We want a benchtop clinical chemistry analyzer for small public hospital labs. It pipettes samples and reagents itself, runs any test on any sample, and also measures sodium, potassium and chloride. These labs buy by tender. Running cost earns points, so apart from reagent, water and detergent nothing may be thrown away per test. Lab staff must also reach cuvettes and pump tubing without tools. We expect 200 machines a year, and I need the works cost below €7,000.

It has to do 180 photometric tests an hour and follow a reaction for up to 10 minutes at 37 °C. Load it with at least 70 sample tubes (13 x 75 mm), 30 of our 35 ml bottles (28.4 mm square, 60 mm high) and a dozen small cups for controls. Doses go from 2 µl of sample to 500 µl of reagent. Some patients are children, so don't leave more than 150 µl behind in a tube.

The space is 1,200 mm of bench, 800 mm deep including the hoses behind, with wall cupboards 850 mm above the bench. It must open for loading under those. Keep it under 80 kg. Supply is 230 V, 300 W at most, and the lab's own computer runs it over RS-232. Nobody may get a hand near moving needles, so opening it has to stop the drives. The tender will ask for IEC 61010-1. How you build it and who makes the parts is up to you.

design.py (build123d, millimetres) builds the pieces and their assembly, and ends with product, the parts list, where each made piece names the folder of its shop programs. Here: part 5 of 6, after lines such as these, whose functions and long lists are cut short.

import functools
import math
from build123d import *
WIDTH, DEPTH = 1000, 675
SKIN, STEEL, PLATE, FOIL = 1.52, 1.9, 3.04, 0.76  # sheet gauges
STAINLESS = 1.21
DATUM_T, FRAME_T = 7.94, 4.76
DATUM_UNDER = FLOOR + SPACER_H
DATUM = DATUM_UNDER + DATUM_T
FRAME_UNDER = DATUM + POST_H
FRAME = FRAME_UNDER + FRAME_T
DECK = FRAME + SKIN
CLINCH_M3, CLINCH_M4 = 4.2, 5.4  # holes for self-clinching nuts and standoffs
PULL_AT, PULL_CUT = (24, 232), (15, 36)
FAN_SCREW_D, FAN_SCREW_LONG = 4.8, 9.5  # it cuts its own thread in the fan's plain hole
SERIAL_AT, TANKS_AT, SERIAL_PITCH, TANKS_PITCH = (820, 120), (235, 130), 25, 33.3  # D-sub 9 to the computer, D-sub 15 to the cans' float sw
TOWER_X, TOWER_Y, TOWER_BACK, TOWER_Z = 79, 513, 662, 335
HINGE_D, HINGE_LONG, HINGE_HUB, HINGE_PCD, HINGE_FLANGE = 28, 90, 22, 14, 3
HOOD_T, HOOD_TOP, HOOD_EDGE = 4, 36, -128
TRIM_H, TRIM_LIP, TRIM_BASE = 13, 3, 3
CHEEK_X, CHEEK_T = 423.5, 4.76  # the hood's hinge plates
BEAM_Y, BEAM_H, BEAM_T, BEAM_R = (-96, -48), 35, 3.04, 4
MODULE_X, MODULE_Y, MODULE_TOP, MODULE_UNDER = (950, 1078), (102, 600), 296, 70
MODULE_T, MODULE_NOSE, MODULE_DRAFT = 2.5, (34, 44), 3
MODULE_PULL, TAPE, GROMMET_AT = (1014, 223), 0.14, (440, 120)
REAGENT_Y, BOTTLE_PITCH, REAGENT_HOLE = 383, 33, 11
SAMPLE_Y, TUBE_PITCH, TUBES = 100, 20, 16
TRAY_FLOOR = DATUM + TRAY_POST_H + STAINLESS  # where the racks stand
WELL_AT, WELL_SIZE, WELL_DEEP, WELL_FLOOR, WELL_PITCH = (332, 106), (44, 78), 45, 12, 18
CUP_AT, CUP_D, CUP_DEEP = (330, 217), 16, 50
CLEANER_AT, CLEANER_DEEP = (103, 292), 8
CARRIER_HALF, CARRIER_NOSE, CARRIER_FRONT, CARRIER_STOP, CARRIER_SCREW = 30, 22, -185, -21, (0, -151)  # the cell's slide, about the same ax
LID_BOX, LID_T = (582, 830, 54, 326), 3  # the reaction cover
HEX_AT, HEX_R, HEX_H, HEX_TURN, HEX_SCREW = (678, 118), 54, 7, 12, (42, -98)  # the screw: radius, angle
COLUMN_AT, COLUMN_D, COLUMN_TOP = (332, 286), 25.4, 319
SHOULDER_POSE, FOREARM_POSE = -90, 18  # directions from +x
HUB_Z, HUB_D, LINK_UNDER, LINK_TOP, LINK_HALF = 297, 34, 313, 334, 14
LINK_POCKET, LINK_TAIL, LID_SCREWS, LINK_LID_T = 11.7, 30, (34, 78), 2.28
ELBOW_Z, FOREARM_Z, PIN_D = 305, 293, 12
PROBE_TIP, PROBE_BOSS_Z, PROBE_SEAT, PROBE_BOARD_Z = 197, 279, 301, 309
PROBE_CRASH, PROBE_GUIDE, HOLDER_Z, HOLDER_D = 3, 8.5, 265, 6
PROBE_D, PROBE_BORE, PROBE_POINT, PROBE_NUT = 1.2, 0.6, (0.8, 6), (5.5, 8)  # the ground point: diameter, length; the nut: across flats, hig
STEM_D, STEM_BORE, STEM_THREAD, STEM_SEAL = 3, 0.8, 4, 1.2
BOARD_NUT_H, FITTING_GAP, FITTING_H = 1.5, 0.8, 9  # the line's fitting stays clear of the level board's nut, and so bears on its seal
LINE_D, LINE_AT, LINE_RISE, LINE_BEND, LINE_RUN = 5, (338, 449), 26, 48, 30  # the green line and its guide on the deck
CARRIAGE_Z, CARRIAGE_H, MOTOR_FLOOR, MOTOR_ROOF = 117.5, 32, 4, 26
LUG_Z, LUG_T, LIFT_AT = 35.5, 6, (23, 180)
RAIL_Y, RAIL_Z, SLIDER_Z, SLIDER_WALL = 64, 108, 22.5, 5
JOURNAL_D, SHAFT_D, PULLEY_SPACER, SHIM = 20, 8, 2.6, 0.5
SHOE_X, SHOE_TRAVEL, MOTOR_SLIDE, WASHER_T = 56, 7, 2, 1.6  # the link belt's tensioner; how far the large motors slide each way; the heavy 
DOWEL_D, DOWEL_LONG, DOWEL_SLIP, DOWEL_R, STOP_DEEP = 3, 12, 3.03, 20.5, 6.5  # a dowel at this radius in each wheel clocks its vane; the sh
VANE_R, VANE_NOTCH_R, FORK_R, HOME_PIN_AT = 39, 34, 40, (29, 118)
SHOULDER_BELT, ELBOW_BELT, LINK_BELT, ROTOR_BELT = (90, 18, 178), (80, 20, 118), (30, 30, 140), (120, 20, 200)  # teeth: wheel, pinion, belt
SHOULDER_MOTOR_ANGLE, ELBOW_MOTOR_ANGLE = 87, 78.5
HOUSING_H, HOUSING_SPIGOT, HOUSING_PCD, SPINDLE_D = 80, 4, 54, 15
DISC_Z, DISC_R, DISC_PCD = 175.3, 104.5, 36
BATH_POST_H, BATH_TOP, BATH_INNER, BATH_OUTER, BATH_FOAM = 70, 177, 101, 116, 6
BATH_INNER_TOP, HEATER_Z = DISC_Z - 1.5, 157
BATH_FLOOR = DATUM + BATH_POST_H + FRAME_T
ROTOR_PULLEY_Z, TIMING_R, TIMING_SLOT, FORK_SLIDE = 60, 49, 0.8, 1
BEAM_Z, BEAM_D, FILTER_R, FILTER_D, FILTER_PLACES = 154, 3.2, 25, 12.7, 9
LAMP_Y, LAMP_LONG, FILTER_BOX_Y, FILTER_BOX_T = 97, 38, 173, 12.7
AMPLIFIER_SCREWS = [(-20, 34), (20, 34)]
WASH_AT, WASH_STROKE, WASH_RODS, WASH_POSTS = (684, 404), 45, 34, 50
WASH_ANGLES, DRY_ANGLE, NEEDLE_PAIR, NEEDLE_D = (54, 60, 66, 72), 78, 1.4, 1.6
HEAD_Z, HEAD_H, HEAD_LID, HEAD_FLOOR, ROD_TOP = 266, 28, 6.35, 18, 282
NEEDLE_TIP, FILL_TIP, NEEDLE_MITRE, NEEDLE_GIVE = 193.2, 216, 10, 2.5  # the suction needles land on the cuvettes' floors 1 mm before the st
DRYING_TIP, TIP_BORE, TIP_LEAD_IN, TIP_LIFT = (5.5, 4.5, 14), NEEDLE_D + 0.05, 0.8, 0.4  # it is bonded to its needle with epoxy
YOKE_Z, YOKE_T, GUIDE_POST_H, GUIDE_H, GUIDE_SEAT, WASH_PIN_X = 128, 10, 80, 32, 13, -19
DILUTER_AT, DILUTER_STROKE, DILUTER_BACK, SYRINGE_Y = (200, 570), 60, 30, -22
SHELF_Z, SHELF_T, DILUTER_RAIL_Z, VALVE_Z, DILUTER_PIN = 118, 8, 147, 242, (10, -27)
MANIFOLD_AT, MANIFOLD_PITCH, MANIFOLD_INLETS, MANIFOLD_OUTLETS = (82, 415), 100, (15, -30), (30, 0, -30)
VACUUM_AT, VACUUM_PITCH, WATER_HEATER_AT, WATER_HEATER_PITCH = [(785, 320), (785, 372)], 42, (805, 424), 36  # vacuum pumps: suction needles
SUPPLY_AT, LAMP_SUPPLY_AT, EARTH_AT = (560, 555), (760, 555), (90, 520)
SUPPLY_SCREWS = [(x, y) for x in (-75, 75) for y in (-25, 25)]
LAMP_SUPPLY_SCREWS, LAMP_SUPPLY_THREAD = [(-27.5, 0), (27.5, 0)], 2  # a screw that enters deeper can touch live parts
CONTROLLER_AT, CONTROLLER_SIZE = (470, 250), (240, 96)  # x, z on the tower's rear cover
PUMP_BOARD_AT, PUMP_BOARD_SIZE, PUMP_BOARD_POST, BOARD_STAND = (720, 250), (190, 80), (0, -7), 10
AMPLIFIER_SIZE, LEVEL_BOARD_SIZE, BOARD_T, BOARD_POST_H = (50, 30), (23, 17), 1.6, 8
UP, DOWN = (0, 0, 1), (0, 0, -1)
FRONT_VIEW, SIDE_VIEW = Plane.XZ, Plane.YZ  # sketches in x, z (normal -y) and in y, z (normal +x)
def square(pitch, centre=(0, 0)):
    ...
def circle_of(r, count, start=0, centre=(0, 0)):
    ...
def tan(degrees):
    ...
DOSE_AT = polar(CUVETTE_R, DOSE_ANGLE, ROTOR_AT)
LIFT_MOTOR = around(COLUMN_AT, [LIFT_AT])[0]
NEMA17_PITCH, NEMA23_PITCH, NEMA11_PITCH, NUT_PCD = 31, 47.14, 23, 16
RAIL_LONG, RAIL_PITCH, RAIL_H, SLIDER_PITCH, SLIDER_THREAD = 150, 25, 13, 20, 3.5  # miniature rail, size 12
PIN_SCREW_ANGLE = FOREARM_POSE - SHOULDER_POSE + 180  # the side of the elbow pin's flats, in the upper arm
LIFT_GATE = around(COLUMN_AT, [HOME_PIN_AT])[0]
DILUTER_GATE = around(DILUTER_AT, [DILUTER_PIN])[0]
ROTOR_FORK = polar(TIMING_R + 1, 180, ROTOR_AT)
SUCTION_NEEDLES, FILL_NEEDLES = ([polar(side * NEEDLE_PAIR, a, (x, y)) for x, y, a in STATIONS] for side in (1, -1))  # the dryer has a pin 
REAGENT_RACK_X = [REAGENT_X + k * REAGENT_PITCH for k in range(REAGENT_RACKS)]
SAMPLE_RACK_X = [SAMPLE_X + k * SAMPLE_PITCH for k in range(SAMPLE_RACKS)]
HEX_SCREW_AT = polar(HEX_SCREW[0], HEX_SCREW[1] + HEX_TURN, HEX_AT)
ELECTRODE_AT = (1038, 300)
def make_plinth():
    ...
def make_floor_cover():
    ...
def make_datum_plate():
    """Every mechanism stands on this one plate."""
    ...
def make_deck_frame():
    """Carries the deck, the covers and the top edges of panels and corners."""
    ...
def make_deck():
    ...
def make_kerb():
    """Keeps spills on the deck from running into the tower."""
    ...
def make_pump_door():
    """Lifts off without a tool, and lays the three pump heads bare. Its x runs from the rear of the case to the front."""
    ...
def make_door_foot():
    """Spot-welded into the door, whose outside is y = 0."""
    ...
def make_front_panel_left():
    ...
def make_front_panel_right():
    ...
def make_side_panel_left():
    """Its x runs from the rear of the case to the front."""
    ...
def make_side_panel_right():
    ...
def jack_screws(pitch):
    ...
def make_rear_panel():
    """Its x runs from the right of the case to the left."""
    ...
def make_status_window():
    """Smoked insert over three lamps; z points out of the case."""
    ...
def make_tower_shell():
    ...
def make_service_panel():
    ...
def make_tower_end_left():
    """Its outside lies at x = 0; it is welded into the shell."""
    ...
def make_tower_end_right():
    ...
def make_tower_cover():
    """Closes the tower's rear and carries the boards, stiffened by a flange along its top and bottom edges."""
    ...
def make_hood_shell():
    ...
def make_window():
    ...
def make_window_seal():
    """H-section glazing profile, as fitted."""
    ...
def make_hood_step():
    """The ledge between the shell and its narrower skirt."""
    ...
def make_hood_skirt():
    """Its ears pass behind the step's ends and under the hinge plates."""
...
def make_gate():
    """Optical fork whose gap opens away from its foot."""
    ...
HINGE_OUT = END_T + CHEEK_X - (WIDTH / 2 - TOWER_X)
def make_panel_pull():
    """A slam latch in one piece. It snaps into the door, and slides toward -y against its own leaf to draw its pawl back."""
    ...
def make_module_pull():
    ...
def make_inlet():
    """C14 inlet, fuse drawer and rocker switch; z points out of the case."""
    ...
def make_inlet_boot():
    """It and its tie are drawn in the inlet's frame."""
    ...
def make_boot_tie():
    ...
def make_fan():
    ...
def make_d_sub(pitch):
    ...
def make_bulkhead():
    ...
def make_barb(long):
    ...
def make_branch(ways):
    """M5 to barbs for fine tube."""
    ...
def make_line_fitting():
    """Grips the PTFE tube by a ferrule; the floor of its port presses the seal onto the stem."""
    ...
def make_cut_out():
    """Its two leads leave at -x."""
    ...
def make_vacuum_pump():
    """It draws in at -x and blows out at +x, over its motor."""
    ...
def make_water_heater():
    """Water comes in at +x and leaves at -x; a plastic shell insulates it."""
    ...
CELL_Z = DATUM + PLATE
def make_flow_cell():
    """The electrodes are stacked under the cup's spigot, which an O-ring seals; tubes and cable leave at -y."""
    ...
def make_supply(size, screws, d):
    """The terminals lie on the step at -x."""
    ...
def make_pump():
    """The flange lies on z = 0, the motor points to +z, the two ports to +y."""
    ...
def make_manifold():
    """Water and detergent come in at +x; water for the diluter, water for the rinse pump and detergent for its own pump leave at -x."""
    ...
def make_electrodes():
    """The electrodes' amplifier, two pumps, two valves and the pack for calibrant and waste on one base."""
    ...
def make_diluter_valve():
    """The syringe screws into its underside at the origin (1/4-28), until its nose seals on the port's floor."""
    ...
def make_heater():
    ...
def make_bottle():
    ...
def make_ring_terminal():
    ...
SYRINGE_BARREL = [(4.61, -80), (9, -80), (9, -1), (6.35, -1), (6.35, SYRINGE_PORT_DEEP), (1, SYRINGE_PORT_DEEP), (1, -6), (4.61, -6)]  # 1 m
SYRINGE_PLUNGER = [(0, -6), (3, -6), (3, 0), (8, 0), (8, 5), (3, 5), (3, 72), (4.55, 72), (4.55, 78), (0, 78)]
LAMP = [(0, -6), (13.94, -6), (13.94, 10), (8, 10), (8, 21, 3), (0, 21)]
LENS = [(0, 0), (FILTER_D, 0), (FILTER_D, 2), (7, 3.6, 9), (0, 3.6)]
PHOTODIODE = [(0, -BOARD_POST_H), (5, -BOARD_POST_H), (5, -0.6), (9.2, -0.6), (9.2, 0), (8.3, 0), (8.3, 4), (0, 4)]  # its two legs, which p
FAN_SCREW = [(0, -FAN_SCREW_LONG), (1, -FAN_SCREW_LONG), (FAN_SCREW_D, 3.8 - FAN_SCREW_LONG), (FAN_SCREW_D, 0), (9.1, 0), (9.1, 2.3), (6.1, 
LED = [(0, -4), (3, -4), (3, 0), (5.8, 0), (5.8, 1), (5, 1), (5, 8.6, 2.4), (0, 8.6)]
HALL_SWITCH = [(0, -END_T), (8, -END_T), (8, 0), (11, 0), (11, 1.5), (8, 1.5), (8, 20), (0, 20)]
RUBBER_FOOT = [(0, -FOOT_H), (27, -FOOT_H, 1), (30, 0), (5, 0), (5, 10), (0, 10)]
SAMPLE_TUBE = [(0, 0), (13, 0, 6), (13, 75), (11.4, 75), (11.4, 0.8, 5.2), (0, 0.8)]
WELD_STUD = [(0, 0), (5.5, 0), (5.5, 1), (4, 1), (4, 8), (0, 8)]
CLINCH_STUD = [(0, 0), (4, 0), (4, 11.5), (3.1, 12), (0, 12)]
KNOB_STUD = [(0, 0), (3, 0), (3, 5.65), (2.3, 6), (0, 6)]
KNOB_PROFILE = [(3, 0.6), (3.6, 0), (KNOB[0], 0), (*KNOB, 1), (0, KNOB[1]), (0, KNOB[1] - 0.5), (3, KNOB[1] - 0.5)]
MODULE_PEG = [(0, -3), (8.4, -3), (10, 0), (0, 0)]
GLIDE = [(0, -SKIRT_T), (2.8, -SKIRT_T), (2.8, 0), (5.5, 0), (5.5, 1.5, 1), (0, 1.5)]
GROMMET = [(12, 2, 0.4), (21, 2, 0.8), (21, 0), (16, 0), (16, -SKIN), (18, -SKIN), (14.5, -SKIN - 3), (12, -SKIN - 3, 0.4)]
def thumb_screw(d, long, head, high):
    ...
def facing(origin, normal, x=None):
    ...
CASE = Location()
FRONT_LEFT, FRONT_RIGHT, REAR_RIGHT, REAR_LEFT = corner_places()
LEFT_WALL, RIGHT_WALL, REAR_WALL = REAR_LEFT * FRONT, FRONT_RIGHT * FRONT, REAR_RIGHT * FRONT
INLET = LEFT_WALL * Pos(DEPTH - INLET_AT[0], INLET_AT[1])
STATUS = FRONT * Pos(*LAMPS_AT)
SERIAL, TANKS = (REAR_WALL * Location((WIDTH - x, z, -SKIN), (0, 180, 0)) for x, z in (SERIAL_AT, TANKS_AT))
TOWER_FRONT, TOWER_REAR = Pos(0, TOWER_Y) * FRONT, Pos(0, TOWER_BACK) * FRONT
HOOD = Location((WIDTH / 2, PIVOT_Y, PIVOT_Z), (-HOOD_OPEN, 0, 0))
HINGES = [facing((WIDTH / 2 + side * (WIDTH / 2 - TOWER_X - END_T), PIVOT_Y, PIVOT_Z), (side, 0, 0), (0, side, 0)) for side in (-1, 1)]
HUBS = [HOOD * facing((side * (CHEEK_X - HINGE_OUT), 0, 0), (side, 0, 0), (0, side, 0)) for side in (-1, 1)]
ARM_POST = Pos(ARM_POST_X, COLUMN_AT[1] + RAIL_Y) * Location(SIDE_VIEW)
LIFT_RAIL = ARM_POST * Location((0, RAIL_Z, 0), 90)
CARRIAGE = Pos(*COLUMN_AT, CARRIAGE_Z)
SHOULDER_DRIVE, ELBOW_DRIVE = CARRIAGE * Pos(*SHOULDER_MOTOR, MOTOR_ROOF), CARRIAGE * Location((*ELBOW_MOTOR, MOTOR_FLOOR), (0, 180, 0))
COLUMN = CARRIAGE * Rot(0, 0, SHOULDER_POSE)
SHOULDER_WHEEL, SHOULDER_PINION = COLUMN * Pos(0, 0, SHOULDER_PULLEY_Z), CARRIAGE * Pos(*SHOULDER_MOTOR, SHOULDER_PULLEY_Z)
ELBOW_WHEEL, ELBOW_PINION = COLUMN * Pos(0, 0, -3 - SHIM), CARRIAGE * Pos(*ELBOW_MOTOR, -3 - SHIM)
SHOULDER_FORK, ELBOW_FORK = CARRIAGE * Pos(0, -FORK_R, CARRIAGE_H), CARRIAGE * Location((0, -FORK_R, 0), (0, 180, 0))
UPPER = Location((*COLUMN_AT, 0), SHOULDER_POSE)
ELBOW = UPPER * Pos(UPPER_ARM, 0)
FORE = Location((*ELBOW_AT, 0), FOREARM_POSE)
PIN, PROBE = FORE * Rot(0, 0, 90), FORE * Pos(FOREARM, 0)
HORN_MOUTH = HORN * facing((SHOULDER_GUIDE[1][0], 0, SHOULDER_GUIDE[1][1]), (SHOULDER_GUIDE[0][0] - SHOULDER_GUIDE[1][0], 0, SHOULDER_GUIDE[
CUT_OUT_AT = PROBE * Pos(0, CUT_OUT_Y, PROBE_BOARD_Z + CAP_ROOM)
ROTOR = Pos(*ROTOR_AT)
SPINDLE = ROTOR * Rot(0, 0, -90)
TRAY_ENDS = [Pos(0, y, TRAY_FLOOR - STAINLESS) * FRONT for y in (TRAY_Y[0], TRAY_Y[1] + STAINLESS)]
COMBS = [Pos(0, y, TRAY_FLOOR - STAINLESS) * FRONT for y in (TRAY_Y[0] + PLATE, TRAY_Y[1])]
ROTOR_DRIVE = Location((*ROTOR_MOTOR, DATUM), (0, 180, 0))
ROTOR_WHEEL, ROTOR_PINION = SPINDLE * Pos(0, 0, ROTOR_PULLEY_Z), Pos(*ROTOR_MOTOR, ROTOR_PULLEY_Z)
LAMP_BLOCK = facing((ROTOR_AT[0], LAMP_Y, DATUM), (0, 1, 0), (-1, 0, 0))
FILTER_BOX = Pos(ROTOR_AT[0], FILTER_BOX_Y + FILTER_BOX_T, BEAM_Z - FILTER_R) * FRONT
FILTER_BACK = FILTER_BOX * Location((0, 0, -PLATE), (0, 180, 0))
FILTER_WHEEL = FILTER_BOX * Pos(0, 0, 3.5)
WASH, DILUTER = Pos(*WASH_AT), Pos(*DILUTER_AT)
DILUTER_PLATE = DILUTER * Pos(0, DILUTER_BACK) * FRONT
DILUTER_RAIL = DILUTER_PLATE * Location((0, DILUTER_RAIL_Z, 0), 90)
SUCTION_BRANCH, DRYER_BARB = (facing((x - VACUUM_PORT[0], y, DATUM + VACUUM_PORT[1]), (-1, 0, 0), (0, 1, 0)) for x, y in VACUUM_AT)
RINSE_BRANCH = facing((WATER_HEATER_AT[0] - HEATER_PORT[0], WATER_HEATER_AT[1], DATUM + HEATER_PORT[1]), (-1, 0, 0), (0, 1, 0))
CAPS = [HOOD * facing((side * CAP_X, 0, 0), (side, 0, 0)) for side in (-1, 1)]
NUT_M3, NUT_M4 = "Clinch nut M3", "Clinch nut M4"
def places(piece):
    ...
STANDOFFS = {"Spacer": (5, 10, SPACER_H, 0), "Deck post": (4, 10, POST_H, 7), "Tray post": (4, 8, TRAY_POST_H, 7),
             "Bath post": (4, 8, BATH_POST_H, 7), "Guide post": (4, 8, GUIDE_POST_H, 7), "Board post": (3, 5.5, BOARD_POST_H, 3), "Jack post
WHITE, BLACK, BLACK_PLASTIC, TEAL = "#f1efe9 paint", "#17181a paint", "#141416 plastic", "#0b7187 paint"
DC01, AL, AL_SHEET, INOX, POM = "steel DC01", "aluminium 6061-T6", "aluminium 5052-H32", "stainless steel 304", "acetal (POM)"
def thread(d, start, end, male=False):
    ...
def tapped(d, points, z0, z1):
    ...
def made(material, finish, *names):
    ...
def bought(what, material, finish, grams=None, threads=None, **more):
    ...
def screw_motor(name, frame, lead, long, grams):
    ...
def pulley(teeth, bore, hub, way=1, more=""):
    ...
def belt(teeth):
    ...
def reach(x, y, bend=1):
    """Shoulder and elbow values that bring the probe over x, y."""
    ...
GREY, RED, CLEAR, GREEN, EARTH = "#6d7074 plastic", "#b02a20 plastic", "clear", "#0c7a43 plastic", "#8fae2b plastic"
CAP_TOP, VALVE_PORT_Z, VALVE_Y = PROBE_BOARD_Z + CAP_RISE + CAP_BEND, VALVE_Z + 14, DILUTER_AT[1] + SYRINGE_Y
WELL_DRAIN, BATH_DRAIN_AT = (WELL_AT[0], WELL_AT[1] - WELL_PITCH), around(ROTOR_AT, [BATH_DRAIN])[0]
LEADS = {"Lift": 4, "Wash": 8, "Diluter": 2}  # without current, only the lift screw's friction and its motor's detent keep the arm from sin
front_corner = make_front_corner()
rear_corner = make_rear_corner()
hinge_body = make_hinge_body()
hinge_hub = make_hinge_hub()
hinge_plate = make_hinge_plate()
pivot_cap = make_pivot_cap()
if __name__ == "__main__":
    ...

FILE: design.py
    reagent_rack = make_reagent_rack()
    sample_rack = make_sample_rack()
    reagent_cover_ten = make_reagent_cover_ten()
    rail = make_rail()
    rail_slider = make_rail_slider()
    large_motor = make_stepper(NEMA23)
    large_motor_shaft = make_stepper_shaft(NEMA23)
    column_bearing_inner = make_inner_ring("6804")
    column_bearing_outer = make_outer_ring("6804")
    shaft_bearing_inner = make_inner_ring("688")
    shaft_bearing_outer = make_outer_ring("688")
    elbow_bearing_inner = make_inner_ring("6801")
    elbow_bearing_outer = make_outer_ring("6801")
    spindle_bearing_inner = make_inner_ring("6002")
    spindle_bearing_outer = make_outer_ring("6002")
    shaft_shim = tube(10.5, 8.1, SHIM)
    home_vane = make_home_vane()
    home_fork = make_fork()
    home_gate = make_gate()
    home_pin = make_pin(3, 16)
    small_circlip = make_clip(14.3, 19, 1, 2.5)
    cuvette_segment = make_cuvette_segment()
    suction_needle = make_suction_needle()
    fill_needle = make_fill_needle()
    filter = make_pin(FILTER_D, 3)
    guide_rod = make_pin(10, ROD_TOP - YOKE_Z)
    pump = make_pump()
    vacuum_pump = make_vacuum_pump()
    needle_collar = make_needle_collar()
    needle_spring = make_needle_spring()
    dowel_pin = make_pin(DOWEL_D, DOWEL_LONG)
    door_foot = make_door_foot()
    door_pin = make_revolved(CLINCH_STUD)
    reagent_tray_end = make_reagent_tray_end()
    sample_tray_end = make_sample_tray_end()
    knob_stud = make_revolved(KNOB_STUD)
    cover_knob = make_revolved(KNOB_PROFILE)
    probe_seal = tube(2.4, STEM_BORE, STEM_SEAL)
    line_sleeve = tube(LINE_D + 1.5, LINE_D, 8)
    hood_block = make_hood_block()
    hood_magnet = make_pin(8, 3)
    hood_switch = make_revolved(HALL_SWITCH)
    skirt_glide = make_revolved(GLIDE)
    large_washer = tube(12, 4.3, WASHER_T)
    toothed_washer = tube(8, 4.3, 0.5)
    floor_cover = make_floor_cover()
    earth_terminal = make_ring_terminal()
    earth_stud = make_revolved(WELD_STUD)
    lock_nut = make_nut(4, 7, 3.2, 1.8)
    hinge_stud = make_revolved(CLINCH_STUD)
    stop_nut = make_nut(8, 13, 6.8)
    cap_magnet = make_pin(20, 3)
    module_peg = make_revolved(MODULE_PEG)
    clinch_nut_m3 = make_clinch_nut(3, CLINCH_M3, 6.3, 1.5)
    clinch_nut_m4 = make_clinch_nut(4, CLINCH_M4, 7.9, 2)
    board_standoff = tube(CLINCH_M3, 3, BOARD_STAND)
    fan = make_fan()
    fan_screw = make_revolved(FAN_SCREW)
    fluid_port = make_bulkhead()
    port_nut = make_nut(10, 16, 5)
    status_lamp = make_revolved(LED)
    sample_tube = make_revolved(SAMPLE_TUBE)
    reagent_bottle = make_bottle()
    rubber_foot = make_revolved(RUBBER_FOOT)
    segment_thumb_screw = make_revolved(thumb_screw(3, 8, 8, 3))
    spacer = make_standoff(*STANDOFFS["Spacer"])
    deck_post = make_standoff(*STANDOFFS["Deck post"])
    tray_post = make_standoff(*STANDOFFS["Tray post"])
    jack_post = make_standoff(*STANDOFFS["Jack post"])
    bath_post = make_standoff(*STANDOFFS["Bath post"])
    guide_post = make_standoff(*STANDOFFS["Guide post"])
    board_post = make_standoff(*STANDOFFS["Board post"])
    assembly = Compound(children=[
        CASE * make_plinth(),  # Plinth-1
        Pos(0, 0, DATUM_UNDER) * make_datum_plate(),  # Datum plate-1
        Pos(0, 0, FRAME_UNDER) * make_deck_frame(),  # Deck frame-1
        Pos(0, 0, FRAME) * make_deck(),  # Deck-1
        Pos(0, 0, DECK) * make_kerb(),  # Kerb-1
        FRONT_LEFT * make_front_panel_left(),  # Front panel left-1
        FRONT_LEFT * make_front_panel_right(),  # Front panel right-1
        REAR_LEFT * make_side_panel_left(),  # Side panel left-1
        REAR_LEFT * make_pump_door(),  # Pump door-1
        FRONT_RIGHT * make_side_panel_right(),  # Side panel right-1
        REAR_RIGHT * make_rear_panel(),  # Rear panel-1
        FRONT_LEFT * front_corner,  # Front corner-1
        FRONT_RIGHT * front_corner,  # Front corner-2
        REAR_RIGHT * rear_corner,  # Rear corner-1
        REAR_LEFT * rear_corner,  # Rear corner-2
        STATUS * make_status_window(),  # Status window-1
        Pos(*PULL_AT, DECK) * make_panel_pull(),  # Panel pull-1
        RIGHT_WALL * Pos(*GROMMET_AT) * make_revolved(GROMMET),  # Grommet-1
        INLET * make_inlet(),  # Mains inlet-1
        INLET * make_inlet_boot(),  # Inlet boot-1
        INLET * make_boot_tie(),  # Boot tie-1
        SERIAL * make_d_sub(SERIAL_PITCH),  # Serial socket-1
        TANKS * make_d_sub(TANKS_PITCH),  # Tank socket-1
        CASE * make_tower_shell(),  # Tower shell-1
        TOWER_FRONT * make_service_panel(),  # Service panel-1
        Pos(TOWER_X, 0) * make_tower_end_left(),  # Tower end left-1
        Pos(WIDTH - TOWER_X, 0) * make_tower_end_right(),  # Tower end right-1
        TOWER_REAR * make_tower_cover(),  # Tower cover-1
        TOWER_REAR * Pos(*CONTROLLER_AT, BOARD_STAND) * make_controller_board(),  # Controller board-1
        TOWER_REAR * Pos(*PUMP_BOARD_AT, BOARD_STAND) * make_pump_board(),  # Pump board-1
        HINGES[0] * hinge_body,  # Hinge body-1
        HINGES[1] * hinge_body,  # Hinge body-2
        HUBS[0] * hinge_hub,  # Hinge hub-1
        HUBS[1] * hinge_hub,  # Hinge hub-2
        HOOD * make_hood_shell(),  # Hood shell-1
        HOOD * make_window(),  # Window-1
        HOOD * make_window_seal(),  # Window seal-1
        HOOD * make_hood_step(),  # Hood step-1
        HOOD * make_hood_skirt(),  # Hood skirt-1
        HOOD * make_hood_trim(),  # Hood trim-1
        HOOD * make_hood_beam(),  # Hood beam-1
        HOOD * Pos(0, sum(BEAM_Y) / 2, HOOD_TOP - HOOD_T) * make_beam_tape(),  # Beam tape-1
        HOOD * Pos(-CHEEK_X - CHEEK_T, 0) * Location(SIDE_VIEW) * hinge_plate,  # Hinge plate-1
        HOOD * Pos(CHEEK_X, 0) * Location(SIDE_VIEW) * hinge_plate,  # Hinge plate-2
        CAPS[0] * pivot_cap,  # Pivot cap-1
        CAPS[1] * pivot_cap,  # Pivot cap-2
        CASE * make_module_case(),  # Module case-1
        CASE * make_module_lid(),  # Module lid-1
        CASE * make_module_trim(),  # Module trim-1
        Location((MODULE_PULL[0], MODULE_Y[0] - TAPE + (MODULE_PULL[1] - DECK - TRIM_BASE) * tan(MODULE_DRAFT), MODULE_PULL[1]), (90 - MODULE_DRAFT, 0, 0)) * make_module_pull(),  # Module pull-1
        Pos(*ELECTRODE_AT, MODULE_UNDER + SKIN) * make_electrodes(),  # Electrode unit-1
        Pos(*CUP_AT, CELL_Z) * make_flow_cell(),  # Flow cell-1
        Pos(*CUP_AT, DATUM) * make_cell_carrier(),  # Cell carrier-1
        Pos(*CUP_AT, CELL_Z) * Pos(*CARRIER_SCREW) * make_revolved(thumb_screw(4, 10, 13, 7)),  # Carrier thumb screw-1
        Pos(0, 0, TRAY_FLOOR - STAINLESS) * make_reagent_tray(),  # Reagent tray-1
        Pos(0, 0, TRAY_FLOOR - STAINLESS) * make_sample_tray(),  # Sample tray-1
        *[place * reagent_tray_end for place in TRAY_ENDS],  # Reagent tray end
        *[place * sample_tray_end for place in TRAY_ENDS],  # Sample tray end
        COMBS[0] * make_reagent_front_comb(),  # Reagent front comb-1
        COMBS[1] * make_reagent_rear_comb(),  # Reagent rear comb-1
        COMBS[0] * make_sample_front_comb(),  # Sample front comb-1
        COMBS[1] * make_sample_rear_comb(),  # Sample rear comb-1
        Pos(REAGENT_RACK_X[0], 0, TRAY_FLOOR) * make_control_rack(),  # Control rack-1
        *[Pos(x, 0, TRAY_FLOOR) * reagent_rack for x in REAGENT_RACK_X[1:]],  # Reagent rack
        *[Pos(x, 0, TRAY_FLOOR) * sample_rack for x in SAMPLE_RACK_X],  # Sample rack
        Pos(REAGENT_RACK_X[0], 0, FRAME) * make_control_cover(),  # Control cover-1
        Pos(REAGENT_RACK_X[1], 0, FRAME) * make_reagent_cover_nine(),  # Reagent cover nine-1
        Pos(REAGENT_RACK_X[2], 0, FRAME) * reagent_cover_ten,  # Reagent cover ten-1
        Pos(REAGENT_RACK_X[3], 0, FRAME) * reagent_cover_ten,  # Reagent cover ten-2
        Pos(0, 0, FRAME) * make_sample_cover(),  # Sample cover-1
        Pos(*WELL_AT, DECK) * make_well(),  # Well-1
        facing((WELL_AT[0], WELL_AT[1] - WELL_PITCH, DECK - WELL_DEEP), DOWN) * make_barb(10),  # Well drain-1
        Pos(*CUP_AT, DECK) * make_injection_cup(),  # Injection cup-1
        Pos(*CLEANER_AT, DECK) * make_cleaner_cup(),  # Cleaner cup-1
        Pos(*DOSE_AT, DECK) * make_dosing_port(),  # Dosing port-1
        Pos(0, 0, FRAME) * make_reaction_cover(),  # Reaction cover-1
        Pos(*HEX_SCREW_AT, FRAME + LID_T) * make_revolved([(3, 0), (4, 0), (4, -LID_T), (3, -LID_T)]),  # Cover insert-1
        Location((*HEX_AT, FRAME + LID_T), HEX_TURN) * make_lamp_cap(),  # Lamp cap-1
        Pos(*HEX_AT, FRAME + LID_T + HEX_H - SKIN) * make_lamp_cap_disc(),  # Lamp cap disc-1
        ARM_POST * make_arm_post(),  # Arm post-1
        LIFT_RAIL * rail,  # Rail-1
        DILUTER_RAIL * rail,  # Rail-2
        LIFT_RAIL * Pos(CARRIAGE_Z + SLIDER_Z - RAIL_Z, 0) * rail_slider,  # Rail slider-1
        DILUTER_RAIL * Pos(SHELF_Z + DILUTER_SLIDER_Z - DILUTER_RAIL_Z, 0) * rail_slider,  # Rail slider-2
        CARRIAGE * make_arm_carriage(),  # Arm carriage-1
        Location((*LIFT_MOTOR, DATUM_UNDER), 90) * make_stepper(NEMA17_LONG, 8),  # Lift motor-1
        Pos(*LIFT_MOTOR, DATUM_UNDER) * make_lead_screw(NEMA17_LONG, 122),  # Lift screw-1
        Pos(*LIFT_MOTOR, CARRIAGE_Z + LUG_Z) * make_lead_nut(),  # Lift nut-1
        Pos(*WASH_AT, DATUM_UNDER) * make_stepper(NEMA17, 8),  # Wash motor-1
        Pos(*WASH_AT, DATUM_UNDER) * make_lead_screw(NEMA17, 70),  # Wash screw-1
        Location((*WASH_AT, YOKE_Z - 3.5), (180, 0, 0)) * make_lead_nut(),  # Wash nut-1
        Pos(*DILUTER_AT, DATUM_UNDER) * make_stepper(NEMA17, 8),  # Diluter motor-1
        Pos(*DILUTER_AT, DATUM_UNDER) * make_lead_screw(NEMA17, 100),  # Diluter screw-1
        Location((*DILUTER_AT, SHELF_Z - 3.5), (180, 0, 0)) * make_lead_nut(),  # Diluter nut-1
        SHOULDER_DRIVE * Rot(0, 0, 180) * large_motor,  # Large motor-1
        ROTOR_DRIVE * Rot(0, 0, 180) * large_motor,  # Large motor-2
        SHOULDER_DRIVE * large_motor_shaft,  # Large motor shaft-1
        ROTOR_DRIVE * large_motor_shaft,  # Large motor shaft-2
        ELBOW_DRIVE * Rot(0, 0, 90) * make_stepper(NEMA17),  # Elbow motor-1
        ELBOW_DRIVE * make_stepper_shaft(NEMA17, 18),  # Elbow motor shaft-1
        FILTER_BOX * Pos(0, 0, -PLATE) * make_stepper(NEMA11),  # Filter motor-1
        FILTER_BOX * Pos(0, 0, -PLATE) * make_stepper_shaft(NEMA11),  # Filter motor shaft-1

        SHOULDER_WHEEL * make_pulley(SHOULDER_BELT, 0, JOURNAL_D, 30, SHOULDER_MOTOR_ANGLE - SHOULDER_POSE, dowel=True),  # Shoulder wheel-1
        SHOULDER_PINION * make_pulley(SHOULDER_BELT, 1, NEMA23[6], 16, SHOULDER_MOTOR_ANGLE),  # Shoulder pinion-1
        ELBOW_WHEEL * make_pulley(ELBOW_BELT, 0, SHAFT_D, 30, ELBOW_MOTOR_ANGLE - SHOULDER_POSE, -1, dowel=True),  # Elbow wheel-1
        ELBOW_PINION * make_pulley(ELBOW_BELT, 1, NEMA17[6], 16, ELBOW_MOTOR_ANGLE, -1),  # Elbow pinion-1
        UPPER * Pos(0, 0, COLUMN_TOP + SHIM) * make_pulley(LINK_BELT, 0, SHAFT_D, 20, 0, flanges=1),  # Shaft pulley-1
        PIN * Pos(0, 0, COLUMN_TOP + SHIM) * make_pulley(LINK_BELT, 1, PIN_D, 22, 90 - PIN_SCREW_ANGLE, flanges=1),  # Pin pulley-1
        ROTOR_WHEEL * make_pulley(ROTOR_BELT, 0, SPINDLE_D, 30, 90, -1, dowel=True),  # Rotor wheel-1
        ROTOR_PINION * make_pulley(ROTOR_BELT, 1, NEMA23[6], 16, 0, -1),  # Rotor pinion-1
        SHOULDER_WHEEL * Location((0, 0, PULLEY_HUB + 1.5), SHOULDER_MOTOR_ANGLE - SHOULDER_POSE) * make_belt(SHOULDER_BELT),  # Shoulder belt-1
        ELBOW_WHEEL * Location((0, 0, 1.5 - PULLEY_LONG), ELBOW_MOTOR_ANGLE - SHOULDER_POSE) * make_belt(ELBOW_BELT),  # Elbow belt-1
        UPPER * Pos(0, 0, COLUMN_TOP + SHIM + PULLEY_HUB + 1.5) * make_belt(LINK_BELT),  # Link belt-1
        ROTOR_WHEEL * Location((0, 0, 1.5 - PULLEY_LONG), 90) * make_belt(ROTOR_BELT),  # Rotor belt-1
        CARRIAGE * column_bearing_inner,  # Column bearing inner-1
        CARRIAGE * Pos(0, 0, CARRIAGE_H - 7) * column_bearing_inner,  # Column bearing inner-2
        CARRIAGE * column_bearing_outer,  # Column bearing outer-1
        CARRIAGE * Pos(0, 0, CARRIAGE_H - 7) * column_bearing_outer,  # Column bearing outer-2
        CARRIAGE * Pos(0, 0, -3) * shaft_bearing_inner,  # Shaft bearing inner-1
        UPPER * Pos(0, 0, COLUMN_TOP - 5) * shaft_bearing_inner,  # Shaft bearing inner-2
        CARRIAGE * Pos(0, 0, -3) * shaft_bearing_outer,  # Shaft bearing outer-1
        UPPER * Pos(0, 0, COLUMN_TOP - 5) * shaft_bearing_outer,  # Shaft bearing outer-2
        ELBOW * Pos(0, 0, ELBOW_Z) * elbow_bearing_inner,  # Elbow bearing inner-1
        ELBOW * Pos(0, 0, COLUMN_TOP - 5) * elbow_bearing_inner,  # Elbow bearing inner-2
        ELBOW * Pos(0, 0, ELBOW_Z) * elbow_bearing_outer,  # Elbow bearing outer-1
        ELBOW * Pos(0, 0, COLUMN_TOP - 5) * elbow_bearing_outer,  # Elbow bearing outer-2
        ROTOR * Pos(0, 0, DATUM - HOUSING_SPIGOT) * spindle_bearing_inner,  # Spindle bearing inner-1
        ROTOR * Pos(0, 0, DATUM + HOUSING_H - 9) * spindle_bearing_inner,  # Spindle bearing inner-2
        ROTOR * Pos(0, 0, DATUM - HOUSING_SPIGOT) * spindle_bearing_outer,  # Spindle bearing outer-1
        ROTOR * Pos(0, 0, DATUM + HOUSING_H - 9) * spindle_bearing_outer,  # Spindle bearing outer-2
        COLUMN * make_column(),  # Column-1
        CARRIAGE * Pos(0, 0, -1.2) * make_clip(19, 23.6, 1.2, 3),  # Column circlip-1
        CARRIAGE * Pos(0, 0, CARRIAGE_H) * tube(23.5, 20.1, PULLEY_SPACER),  # Column spacer-1
        COLUMN * Pos(0, 0, ELBOW_SHAFT_Z[0]) * make_elbow_shaft(),  # Elbow shaft-1
        ELBOW_WHEEL * shaft_shim,  # Shaft shim-1
        UPPER * Pos(0, 0, COLUMN_TOP) * shaft_shim,  # Shaft shim-2
        ELBOW * Pos(0, 0, COLUMN_TOP) * tube(14.8, 12.1, SHIM),  # Pin shim-1
        SHOULDER_WHEEL * Location((0, 0, PULLEY_HUB - FOIL), 90) * home_vane,  # Home vane-1
        ELBOW_WHEEL * Location((0, 0, -PULLEY_HUB), 90) * home_vane,  # Home vane-2
        SHOULDER_FORK * home_fork,  # Home fork-1
        ELBOW_FORK * home_fork,  # Home fork-2
        facing((*ROTOR_FORK, DATUM_UNDER), DOWN, (0, 1, 0)) * home_fork,  # Home fork-3
        facing((*LIFT_GATE, FRAME_UNDER), DOWN, (0, 1, 0)) * home_gate,  # Home gate-1
        WASH * facing((WASH_PIN_X, 0, DATUM + GUIDE_POST_H), DOWN, (0, 1, 0)) * home_gate,  # Home gate-2
        Pos(*DILUTER_GATE, DATUM) * home_gate,  # Home gate-3
        CARRIAGE * Pos(*HOME_PIN_AT, MOTOR_ROOF) * home_pin,  # Home pin-1
        WASH * Pos(WASH_PIN_X, 0, YOKE_Z) * home_pin,  # Home pin-2
        Pos(*DILUTER_GATE, SHELF_Z + SHELF_T - 20) * make_pin(3, 20),  # Diluter pin-1
        Pos(*COLUMN_AT, DECK) * make_collar(),  # Collar-1
        UPPER * make_upper_arm(),  # Upper arm-1
        UPPER * Pos(SHOE_X, 0, COLUMN_TOP) * make_belt_shoe(),  # Belt shoe-1
        UPPER * Pos(0, 0, LINK_TOP) * make_arm_lid(),  # Arm lid-1
        UPPER * Pos(0, 0, LINK_TOP + LINK_LID_T) * make_shoulder_guide(),  # Shoulder guide-1
        Location((*LINE_AT, DECK), 90) * make_deck_guide(),  # Deck guide-1
        PIN * make_elbow_pin(),  # Elbow pin-1
        FORE * make_forearm(),  # Forearm-1
        PROBE * make_probe_holder(),  # Probe holder-1
        PROBE * Pos(0, 0, PROBE_TIP) * make_probe_needle(),  # Probe needle-1
        PROBE * Pos(0, 0, NUT_Z) * make_probe_nut(),  # Probe nut-1
        PROBE * Pos(0, 0, STEM_Z - STEM_SEAL) * probe_seal,  # Probe seal-1
        PROBE * Pos(0, 0, STEM_Z + STEM_LONG) * probe_seal,  # Probe seal-2
        PROBE * Pos(0, 0, STEM_Z) * make_probe_stem(),  # Probe stem-1
        PROBE * Pos(0, 0, FITTING_Z) * make_line_fitting(),  # Line fitting-1
        PROBE * Pos(0, 0, BOARD_TOP) * make_nut(STEM_D, 5.5, BOARD_NUT_H),  # Board nut-1
        CUT_OUT_AT * make_cut_out(),  # Preheater cut-out-1
        PROBE * Pos(0, 0, CLIP_Z) * make_probe_spring(),  # Probe spring-1
        PROBE * Pos(0, 0, CLIP_Z - 0.7) * make_clip(5, 11, 0.7, 4.1),  # Probe clip-1
        PROBE * Pos(-PROBE_GUIDE, 0, PROBE_SEAT - 5) * make_pin(2, 20),  # Probe guide pin-1
        PROBE * Pos(0, 0, PROBE_BOARD_Z) * make_level_board(),  # Level board-1
        PROBE * Pos(0, 0, PROBE_BOARD_Z) * make_probe_cap(),  # Probe cap-1
        PROBE * Location((-CAP_BEND - 1, 0, CAP_TOP), (0, -90, 0)) * line_sleeve,  # Line sleeve-1
        HORN_MOUTH * Pos(0, 0, 0.5) * line_sleeve,  # Line sleeve-2
        ROTOR * Pos(0, 0, DATUM) * make_spindle_housing(),  # Spindle housing-1
        SPINDLE * Pos(0, 0, DATUM) * make_spindle(),  # Spindle-1
        ROTOR * Pos(0, 0, DATUM - HOUSING_SPIGOT - 1) * small_circlip,  # Small circlip-1
        WASH * Pos(0, 0, DECK - 1) * small_circlip,  # Small circlip-2
        ROTOR * Pos(0, 0, DATUM + HOUSING_H) * make_rotor_hub(),  # Rotor hub-1
        ROTOR * Pos(0, 0, DISC_Z) * make_rotor_disc(),  # Rotor disc-1
        ROTOR * Pos(0, 0, ROTOR_PULLEY_Z - PULLEY_HUB) * make_timing_disc(),  # Timing disc-1
        ROTOR * Pos(0, 0, DATUM + BATH_POST_H) * make_bath_floor(),  # Bath floor-1
        ROTOR * Pos(0, 0, BATH_FLOOR) * make_bath_inner_wall(),  # Bath inner wall-1
        ROTOR * Pos(0, 0, BATH_FLOOR) * make_bath_outer_wall(),  # Bath outer wall-1
        ROTOR * Pos(0, 0, BATH_FLOOR) * make_bath_jacket(),  # Bath jacket-1
        ROTOR * Pos(0, 0, HEATER_Z) * make_heater(),  # Bath heater-1
        facing((*BATH_DRAIN_AT, BATH_FLOOR - FRAME_T), DOWN) * make_barb(4.5),  # Bath drain-1
        LAMP_BLOCK * make_lamp_block(),  # Lamp block-1
        LAMP_BLOCK * Pos(0, BEAM_H_ABOVE) * make_revolved(LAMP),  # Lamp-1
        LAMP_BLOCK * Pos(0, BEAM_H_ABOVE, LAMP_LONG - 5) * make_revolved(LENS),  # Lens-1
        FILTER_BOX * make_filter_box(),  # Filter box-1
        FILTER_BOX * Pos(0, 0, -PLATE) * make_filter_cover(),  # Filter cover-1
        FILTER_WHEEL * make_filter_wheel(),  # Filter wheel-1
        FILTER_BOX * Pos(0, FILTER_R, -PLATE) * make_revolved(PHOTODIODE),  # Photodiode-1
        FILTER_BACK * Pos(0, AMPLIFIER_SCREWS[0][1] - AMPLIFIER_HOLES[0][1], BOARD_POST_H) * make_photometer_board(),  # Photometer board-1
        WASH * Pos(0, 0, YOKE_Z) * make_wash_yoke(),  # Wash yoke-1
        WASH * Pos(0, 0, YOKE_Z) * make_centre_rod(),  # Centre rod-1
        WASH * Pos(0, 0, DATUM + GUIDE_POST_H) * make_wash_guide(),  # Wash guide-1
        WASH * Pos(0, 0, DECK) * make_wash_plate(),  # Wash plate-1
        WASH * Pos(0, 0, DECK + LID_T) * make_rod_bush(),  # Rod bush-1
        WASH * Pos(0, 0, HEAD_Z) * make_wash_head(),  # Wash head-1
        WASH * Pos(0, 0, HEAD_Z + HEAD_H) * make_wash_head_lid(),  # Wash head lid-1
        WASH * Pos(0, 0, HEAD_Z + HEAD_H + HEAD_LID) * make_revolved(thumb_screw(4, 25, 13, 7)),  # Head thumb screw-1
        WASH * Pos(0, 0, HEAD_Z + HEAD_FLOOR) * make_spring_retainer(),  # Spring retainer-1
        WASH * Location((*SUCTION_NEEDLES[-1], NEEDLE_TIP + TIP_LIFT), DRY_ANGLE) * make_drying_tip(),  # Drying tip-1
        Pos(*WATER_HEATER_AT, DATUM) * make_water_heater(),  # Water heater-1
        RINSE_BRANCH * make_branch(3),  # Rinse branch-1
        SUCTION_BRANCH * make_branch(4),  # Suction branch-1
        DRYER_BARB * make_branch(1),  # Dryer barb-1
        DILUTER_PLATE * make_diluter_plate(),  # Diluter plate-1
        DILUTER * Pos(0, 0, SHELF_Z) * make_diluter_slider(),  # Diluter slider-1
        DILUTER * Pos(0, SYRINGE_Y, VALVE_Z) * make_diluter_valve(),  # Diluter valve-1
        DILUTER * Pos(0, SYRINGE_Y, VALVE_Z) * make_revolved(SYRINGE_BARREL),  # Syringe barrel-1
        DILUTER * Pos(0, SYRINGE_Y, SHELF_Z + SHELF_T) * make_revolved(SYRINGE_PLUNGER),  # Syringe plunger-1
        CASE * make_pump_bracket(),  # Pump bracket-1
        Pos(*MANIFOLD_AT, DATUM) * make_manifold(),  # Valve manifold-1
        Pos(0, 0, DATUM) * make_supply_plate(),  # Supply plate-1
        Pos(*SUPPLY_AT, SUPPLY_Z) * make_supply((215, 115, 30), SUPPLY_SCREWS, 4),  # Main supply-1
        Pos(*LAMP_SUPPLY_AT, SUPPLY_Z) * make_supply((78, 51, 28), LAMP_SUPPLY_SCREWS, 3),  # Lamp supply-1
        CASE * make_supply_cover(),  # Supply cover-1
        *[place * cuvette_segment for place in places("Cuvette segment")],  # Cuvette segment
        *[place * suction_needle for place in places("Suction needle")],  # Suction needle
        *[place * fill_needle for place in places("Fill needle")],  # Fill needle
        *[place * filter for place in places("Filter")],  # Filter
        *[place * guide_rod for place in places("Guide rod")],  # Guide rod
        *[place * pump for place in places("Drain pump")],  # Drain pump
        *[place * pump for place in places("Wash pump")],  # Wash pump
        *[place * floor_cover for place in places("Floor cover")],  # Floor cover
        *[place * earth_terminal for place in places("Earth terminal")],  # Earth terminal
        *[place * earth_stud for place in places("Earth stud")],  # Earth stud
        *[place * lock_nut for place in places("Lock nut")],  # Lock nut
        *[place * hinge_stud for place in places("Hinge stud")],  # Hinge stud
        *[place * stop_nut for place in places("Stop nut")],  # Stop nut
        *[place * cap_magnet for place in places("Cap magnet")],  # Cap magnet
        *[place * module_peg for place in places("Module peg")],  # Module peg
        *[place * clinch_nut_m3 for place in places("Clinch nut M3")],  # Clinch nut M3
        *[place * clinch_nut_m4 for place in places("Clinch nut M4")],  # Clinch nut M4
        *[place * board_standoff for place in places("Board standoff")],  # Board standoff
        *[place * fan for place in places("Fan")],  # Fan
        *[place * fan_screw for place in places("Fan screw")],  # Fan screw
        *[place * fluid_port for place in places("Fluid port")],  # Fluid port
        *[place * port_nut for place in places("Port nut")],  # Port nut
        *[place * status_lamp for place in places("Status lamp")],  # Status lamp
        *[place * sample_tube for place in places("Sample tube")],  # Sample tube
        *[place * reagent_bottle for place in places("Reagent bottle")],  # Reagent bottle
        *[place * rubber_foot for place in places("Rubber foot")],  # Rubber foot
        *[place * segment_thumb_screw for place in places("Segment thumb screw")],  # Segment thumb screw
        *[place * knob_stud for place in places("Knob stud")],  # Knob stud
        *[place * cover_knob for place in places("Cover knob")],  # Cover knob
        *[place * spacer for place in places("Spacer")],  # Spacer
        *[place * deck_post for place in places("Deck post")],  # Deck post
        *[place * tray_post for place in places("Tray post")],  # Tray post
        *[place * vacuum_pump for place in places("Vacuum pump")],  # Vacuum pump
        *[place * needle_collar for place in places("Needle collar")],  # Needle collar
        *[place * needle_spring for place in places("Needle spring")],  # Needle spring
        *[place * dowel_pin for place in places("Dowel pin")],  # Dowel pin
        *[place * door_foot for place in places("Door foot")],  # Door foot
        *[place * door_pin for place in places("Door pin")],  # Door pin
        *[place * hood_block for place in places("Hood block")],  # Hood block
        *[place * hood_magnet for place in places("Hood magnet")],  # Hood magnet
        *[place * hood_switch for place in places("Hood switch")],  # Hood switch
        *[place * skirt_glide for place in places("Skirt glide")],  # Skirt glide
        *[place * large_washer for place in places("Large washer")],  # Large washer
        *[place * toothed_washer for place in places("Toothed washer")],  # Toothed washer
        *[place * make_pin(1.5, 12) for place in places("Dryer pin")],  # Dryer pin
        *[place * jack_post for place in places("Jack post")],  # Jack post
        *[place * bath_post for place in places("Bath post")],  # Bath post
        *[place * guide_post for place in places("Guide post")],  # Guide post
        *[place * board_post for place in places("Board post")],  # Board post
        *[place * make_screw("ISO7380", 3, 8) for place in places("Black screw M3x8")],  # Black screw M3x8
        *[place * make_screw("ISO7380", 3, 4) for place in places("Button screw M3x4")],  # Button screw M3x4
        *[place * make_screw("ISO7380", 3, 5) for place in places("Button screw M3x5")],  # Button screw M3x5
        *[place * make_screw("ISO7380", 3, 6) for place in places("Button screw M3x6")],  # Button screw M3x6
        *[place * make_screw("ISO7380", 3, 8) for place in places("Button screw M3x8")],  # Button screw M3x8
        *[place * make_screw("ISO7380", 3, 10) for place in places("Button screw M3x10")],  # Button screw M3x10
        *[place * make_screw("ISO7380", 4, 12) for place in places("Painted screw M4x12")],  # Painted screw M4x12
        *[place * make_screw("ISO4762", 4, 14) for place in places("Cap screw M4x14")],  # Cap screw M4x14
        *[place * make_screw("ISO7380", 4, 10) for place in places("Button screw M4x10")],  # Button screw M4x10
        *[place * make_screw("ISO7380", 4, 6) for place in places("Button screw M4x6")],  # Button screw M4x6
        *[place * make_screw("ISO7380", 4, 8) for place in places("Button screw M4x8")],  # Button screw M4x8
        *[place * make_screw("ISO7380", 5, 10) for place in places("Button screw M5x10")],  # Button screw M5x10
        *[place * make_screw("ISO4762", 2.5, 5) for place in places("Cap screw M2.5x5")],  # Cap screw M2.5x5
        *[place * make_screw("ISO4762", 3, 10) for place in places("Cap screw M3x10")],  # Cap screw M3x10
        *[place * make_screw("ISO4762", 3, 12) for place in places("Cap screw M3x12")],  # Cap screw M3x12
        *[place * make_screw("ISO4762", 3, 14) for place in places("Cap screw M3x14")],  # Cap screw M3x14
        *[place * make_screw("ISO4762", 3, 16) for place in places("Cap screw M3x16")],  # Cap screw M3x16
        *[place * make_screw("ISO4762", 3, 6) for place in places("Cap screw M3x6")],  # Cap screw M3x6
        *[place * make_screw("ISO4762", 3, 8) for place in places("Cap screw M3x8")],  # Cap screw M3x8
        *[place * make_screw("ISO4762", 4, 10) for place in places("Cap screw M4x10")],  # Cap screw M4x10
        *[place * make_screw("ISO4762", 4, 12) for place in places("Cap screw M4x12")],  # Cap screw M4x12
        *[place * make_screw("ISO4762", 4, 16) for place in places("Cap screw M4x16")],  # Cap screw M4x16
        *[place * make_screw("ISO4762", 4, 20) for place in places("Cap screw M4x20")],  # Cap screw M4x20
        *[place * make_screw("ISO4762", 5, 16) for place in places("Cap screw M5x16")],  # Cap screw M5x16
        *[place * make_screw("ISO4762", 8, 16) for place in places("Cap screw M8x16")],  # Cap screw M8x16
        *[place * make_screw("ISO10642", 3, 8) for place in places("Countersunk screw M3x8")],  # Countersunk screw M3x8
        *[place * make_screw("ISO10642", 4, 12) for place in places("Countersunk screw M4x12")],  # Countersunk screw M4x12
        *[place * make_screw("ISO7380", 3, 5) for place in places("Painted screw M3x5")],  # Painted screw M3x5
        *[place * make_screw("ISO7380", 3, 6) for place in places("Painted screw M3x6")],  # Painted screw M3x6
        *[place * make_screw("ISO4026", 3, 5) for place in places("Set screw M3x5")],  # Set screw M3x5
        *[place * make_screw("ISO4026", 4, 5) for place in places("Set screw M4x5")],  # Set screw M4x5
        *[place * make_screw("ISO4026", 4, 6) for place in places("Set screw M4x6")],  # Set screw M4x6
        *[place * make_screw("ISO4026", 4, 8) for place in places("Set screw M4x8")],  # Set screw M4x8
        *[place * make_screw("ISO7380", 4, 12) for place in places("Steel screw M4x12")],  # Steel screw M4x12
    ])

    hinge = "torque hinge with counterbalance spring, spring 7 N m, friction 3.5 N m"
    rail = "profile rail and carriage miniature 12, long, 150 long, 3.72 kN"
    nema23, nema17, nema11 = (f"hybrid stepper 1.8 deg, {size}" for size in ("56 square x 41, flange tapped M4, shaft 6.35, 0.55 N m, 1 A", "42 square x 34, shaft 5 with a flat 18 long, 0.26 N m, 1 A", "28 square x 32, shaft 5 with a flat 15 long, 0.06 N m, 0.7 A"))
    syringe = "glass syringe 1 ml with PTFE plunger, PTFE-faced 1/4-28 nose, 60 mm stroke"
    dowelled, open_top = ", with a reamed dowel hole", ", one flange"  # the link belt drops on from above, and the arm's lid keeps it there
    reagent, sample = reach(REAGENT_RACK_X[2], REAGENT_Y - 6 * BOTTLE_PITCH, -1), reach(SAMPLE_RACK_X[1], SAMPLE_Y + 2 * TUBE_PITCH)
    park = reach(WELL_AT[0], WELL_AT[1] + WELL_PITCH)
    product = {
        "name": "Benchtop clinical chemistry analyzer",
        "yearly": 200,
        "pieces": {
            **made(DC01, TEAL, "Plinth", "Floor cover"),
            **made(DC01, WHITE, "Deck", "Front panel left", "Front panel right", "Side panel left", "Side panel right", "Rear panel", "Tower shell", "Service panel", "Tower end left", "Tower end right", "Tower cover", "Module case", "Pump door", "Door foot"),
            **made(DC01, "zinc steel", "Pump bracket", "Supply cover"),
            **made("PA12", BLACK_PLASTIC, "Shoulder guide", "Deck guide", "Probe cap"),
            **made("ABS", "#f1efe9 plastic", "Front corner", "Rear corner", "Hood shell", "Hood step", "Hood skirt", "Hood block", "Module lid", "Reaction cover"),
            **made("acrylic", "clear", "Window", "Cuvette segment"),
            **made("acrylic", "#1c1a1c plastic", "Status window"),
            **made(AL_SHEET, WHITE, "Hinge plate", "Hood beam"),
            **made(AL_SHEET, "aluminium", "Deck frame", "Lamp cap disc", "Cell carrier", "Supply plate"),
            **made(AL, "aluminium", "Datum plate", "Arm post", "Arm carriage", "Spindle housing", "Rotor hub", "Wash yoke", "Diluter plate", "Diluter slider"),
            **made(AL, "black anodised", "Upper arm", "Forearm", "Lamp block", "Filter box", "Filter wheel", "Lamp cap", "Wash head lid"),
            **made(AL_SHEET, "black anodised", "Arm lid", "Rotor disc", "Filter cover", "Bath floor", "Bath inner wall", "Bath outer wall"),
            **made(INOX, "stainless steel", *[f"{bay} {part}" for bay in ("Reagent", "Sample") for part in ("tray", "tray end", "front comb", "rear comb")]),
            **made(INOX, "stainless steel", "Control rack", "Reagent rack", "Sample rack", "Home vane", "Timing disc", "Spring retainer"),
            **made(INOX, "polished stainless steel", "Control cover", "Reagent cover nine", "Reagent cover ten", "Sample cover", "Column"),
            **made("stainless steel 303", "polished stainless steel", "Elbow pin", "Spindle", "Centre rod"),
            **made("stainless steel 316", "stainless steel", "Probe needle", "Suction needle", "Fill needle"),
            "Probe nut": {**made("stainless steel 316", "stainless steel", "Probe nut")["Probe nut"], "threads": [thread(STEM_D, (0, 0, PROBE_NUT[1]), (0, 0, PROBE_NUT[1] - STEM_THREAD - 0.4))]},
            "Probe stem": {**made("stainless steel 316", "stainless steel", "Probe stem")["Probe stem"],
                           "threads": [thread(STEM_D, (0, 0, end), (0, 0, end + long), True) for end, long in ((0, STEM_THREADS[0]), (STEM_LONG, -STEM_THREADS[1]))]},
            **made(INOX, "stainless steel", "Probe spring", "Needle spring"),

            **made(POM, BLACK_PLASTIC, "Well", "Collar", "Wash guide", "Wash plate", "Rod bush", "Belt shoe"),
            **made("PVC", BLACK_PLASTIC, "Pivot cap", "Wash head"),
            **made("PVC", "white plastic", "Probe holder", "Needle collar", "Drying tip"),
            **made(POM, "white plastic", "Injection cup", "Dosing port", "Cleaner cup"),
            **made("foam", "dark grey foam", "Bath jacket"),
            **made("FR4", "green plastic", "Controller board", "Pump board", "Photometer board", "Level board"),
            **screw_motor("Lift", NEMA17_LONG, LEADS["Lift"], 122, 274), **screw_motor("Wash", NEMA17, LEADS["Wash"], 70, 220), **screw_motor("Diluter", NEMA17, LEADS["Diluter"], 100, 220),
            "Large motor": bought(nema23, "laminated steel", BLACK, 455, tapped(4, square(NEMA23_PITCH), 0, -5)), "Large motor shaft": bought(nema23, "stainless steel 303", "ground steel", 15),
            "Elbow motor": bought(nema17, "laminated steel", BLACK, 220, tapped(3, square(NEMA17_PITCH), 0, -4.5)), "Elbow motor shaft": bought(nema17, "stainless steel 303", "ground steel", 8),
            "Filter motor": bought(nema11, "laminated steel", BLACK, 105, tapped(2.5, square(NEMA11_PITCH), 0, -2.5)), "Filter motor shaft": bought(nema11, "stainless steel 303", "ground steel", 7),
            "Shoulder wheel": pulley(SHOULDER_BELT[0], JOURNAL_D, 30, 1, dowelled), "Shoulder pinion": pulley(SHOULDER_BELT[1], NEMA23[6], 16), "Shoulder belt": belt(SHOULDER_BELT[2]),
            "Elbow wheel": pulley(ELBOW_BELT[0], SHAFT_D, 30, -1, dowelled), "Elbow pinion": pulley(ELBOW_BELT[1], NEMA17[6], 16, -1), "Elbow belt": belt(ELBOW_BELT[2]),
            "Shaft pulley": pulley(LINK_BELT[0], SHAFT_D, 20, 1, open_top), "Pin pulley": pulley(LINK_BELT[1], PIN_D, 22, 1, open_top), "Link belt": belt(LINK_BELT[2]),
            "Rotor wheel": pulley(ROTOR_BELT[0], SPINDLE_D, 30, -1, dowelled), "Rotor pinion": pulley(ROTOR_BELT[1], NEMA23[6], 16, -1), "Rotor belt": belt(ROTOR_BELT[2]),
            **{f"{name} bearing {ring}": {"bought": f"BEARING {number}"} for name, number in (("Column", "6804"), ("Shaft", "688"), ("Elbow", "6801"), ("Spindle", "6002")) for ring in ("inner", "outer")},
            "Rail": bought(rail, "bearing steel", "ground steel", 98), "Rail slider": bought(rail, "bearing steel", "ground steel", 54, tapped(3, square(SLIDER_PITCH), RAIL_H, RAIL_H - SLIDER_THREAD)),
            "Hinge body": bought(hinge, "zinc", "zinc steel", 170), "Hinge hub": bought(hinge, "steel C45", "zinc steel", 190, tapped(4, circle_of(HINGE_PCD / 2, 3, 90), HINGE_OUT, HINGE_OUT - 9)),
            "Column circlip": bought("shaft circlip DIN 471 20 x 1.2, groove 19 x 1.3", "spring steel", "black steel", flexible=True),
            "Small circlip": bought("shaft circlip DIN 471 15 x 1, groove 14.3 x 1.1", "spring steel", "black steel", flexible=True),
            "Probe clip": {"bought": "DIN6799 5", "flexible": True},
            "Column spacer": bought("support ring 20 x 23.5 x 2.6", "steel C45", "ground steel"),
            "Shaft shim": bought("shim ring 8 x 10.5 x 0.5", "steel C45", "ground steel"), "Pin shim": bought("shim ring 12 x 14.8 x 0.5", "steel C45", "ground steel"),
            "Elbow shaft": bought("hardened and ground stainless shaft 8 h6 x 233, with two flats", "stainless steel 420", "ground steel"),
            "Guide rod": bought("hardened and ground stainless shaft 10 h6 x 154", "stainless steel 420", "polished stainless steel"),
            "Home pin": {"bought": "ISO2338 3x16"}, "Diluter pin": {"bought": "ISO2338 3x20"}, "Probe guide pin": {"bought": "ISO2338 2x20"},
            "Dowel pin": {"bought": "ISO2338 3x12"}, "Dryer pin": {"bought": "ISO2338 1.5x12", "material": INOX, "finish": "stainless steel"}, "Cover insert": {"bought": "INSERT M3x3"},
            "Large washer": bought("heavy washer DIN 7349 M4, 12 x 1.6", INOX, "stainless steel"), "Toothed washer": bought("serrated lock washer DIN 6798 A M4, 8 x 0.5", INOX, "stainless steel"),
            "Probe seal": bought("PTFE seal 0.8 x 2.4 x 1.2", "PTFE", "white plastic"), "Board nut": {"bought": "ISO4035 M3", "material": INOX, "finish": "stainless steel"},
            "Preheater cut-out": bought("miniature bimetal thermal cut-out 13.5 x 5.4 x 2.4, opens at 60 C, 24 V 3 A", "PBT-GF30", "white plastic", 0.5),
            "Line fitting": bought("compression fitting M3 female, flat-bottomed port, for 1.6 mm PTFE tube, 100 bar", "stainless steel 316", "stainless steel", None, [thread(STEM_D, (0, 0, 0), (0, 0, STEM_THREAD + 0.5))]),
            "Kerb": bought("self-adhesive rubber section 4 x 8, cut and joined to a ring", "rubber EPDM", "black rubber"),
            "Beam tape": bought("double-sided acrylic foam tape 32 x 2.3, cut to length", "foam", "light grey foam"), "Skirt glide": bought("nylon glide 5.5 x 1.5 with a pin for a 3 mm hole", "PA6", GREY),
            "Inlet boot": bought("insulating boot for the mains inlet", "rubber", "black rubber"), "Boot tie": bought("cable tie 4.8 x 300", "PA6", BLACK_PLASTIC, flexible=True),
            "Home fork": bought("slotted optical sensor, side foot with slots, aperture 0.5, 5 V", "PC", BLACK_PLASTIC, 3), "Home gate": bought("slotted optical sensor, flat foot, 5 V", "PC", BLACK_PLASTIC, 2),
            "Line sleeve": bought("strain relief sleeve for 5 mm cable, 6.5 x 8", "rubber EPDM", "black rubber"),
            "Cap magnet": {"bought": "MAGNET 20x3"}, "Hood magnet": {"bought": "MAGNET 8x3"}, "Hood switch": bought("Hall switch in a flanged barrel 8 x 22, 5 V, open collector", "ABS", "#f1efe9 plastic", 2),
            "Window seal": bought("H-section glazing profile for 4 mm panes, cut and joined to a ring", "rubber EPDM", "black rubber"),
            "Hood trim": bought("push-on edge trim for 3 mm walls, cut to length", "rubber EPDM", "black rubber"),
            "Module trim": bought("push-on edge trim for 2.5 mm walls, cut to length", "rubber EPDM", "black rubber"),
            "Module peg": {"bought": "FOOT 10x3"}, "Grommet": bought("push-in rubber grommet for a 16 mm hole, 16 x 12, 1.5 mm panel", "rubber", "black rubber", flexible=True),
            "Door pin": {"bought": "STUD M4x12"},
            "Panel pull": bought("snap-in flush slam latch with finger pull 20 x 42, slides to open", "ABS", BLACK_PLASTIC, 6), "Module pull": bought("self-adhesive finger pull 42 x 18", "ABS", BLACK_PLASTIC, 2),
            "Mains inlet": bought("IEC appliance inlet C14 with filter, fuses and two-pole switch, 250 V 6 A", "PA6-GF30 V0", BLACK_PLASTIC, 160),
            "Serial socket": bought("D-sub socket, 9 way", "steel DC01", "nickel", 9, tapped(3, jack_screws(SERIAL_PITCH), 0, 4)),
            "Tank socket": bought("D-sub socket, 15 way", "steel DC01", "nickel", 12, tapped(3, jack_screws(TANKS_PITCH), 0, 4)),
            "Status lamp": {"bought": "LED 5", "finish": "#7a2a18 plastic"},
            "Fan": bought("axial fan 80 x 80 x 25, 24 V 2 W, 64 m3/h", "PBT-GF30", BLACK_PLASTIC, 85),
            "Fan screw": {"bought": f"TAPPING {FAN_SCREW_D}x{FAN_SCREW_LONG}", "material": INOX, "finish": "stainless steel"},
            "Fluid port": bought("bulkhead hose coupling M10 for 4 mm tube", "PP", "white plastic", 3, [thread(10, (0, 0, 0), (0, 0, -10), True)]), "Port nut": {"bought": "ISO4035 M10"},
            "Main supply": bought("enclosed power supply 24 V 200 W, 8.8 A, 215 x 115 x 30, with terminal cover", "aluminium", "aluminium", 660, tapped(4, SUPPLY_SCREWS, 0, 5)),
            "Lamp supply": bought("enclosed power supply 6 V 25 W, 4 A, 78 x 51 x 28, with terminal cover", "aluminium", "aluminium", 200, tapped(3, LAMP_SUPPLY_SCREWS, 0, LAMP_SUPPLY_THREAD)),
            "Earth terminal": bought("ring terminal M4 for the earth wire", "copper", "tin", 1),
            "Earth stud": bought("weld stud M4 x 8, ISO 13918 PT, steel 4.8, copper plated", "mild steel S235", "copper plated steel", 0.73, [thread(4, (0, 0, 2), (0, 0, 8), True)]),
            "Lock nut": {"bought": "ISO10511 M4"}, "Hinge stud": {"bought": "STUD M4x12"}, "Stop nut": {"bought": "ISO4032 M8", "material": "mild steel S235", "finish": WHITE},
            NUT_M3: {"bought": "CLINCH M3"}, NUT_M4: {"bought": "CLINCH M4"}, "Board standoff": {"bought": "STANDOFF M3x10"},
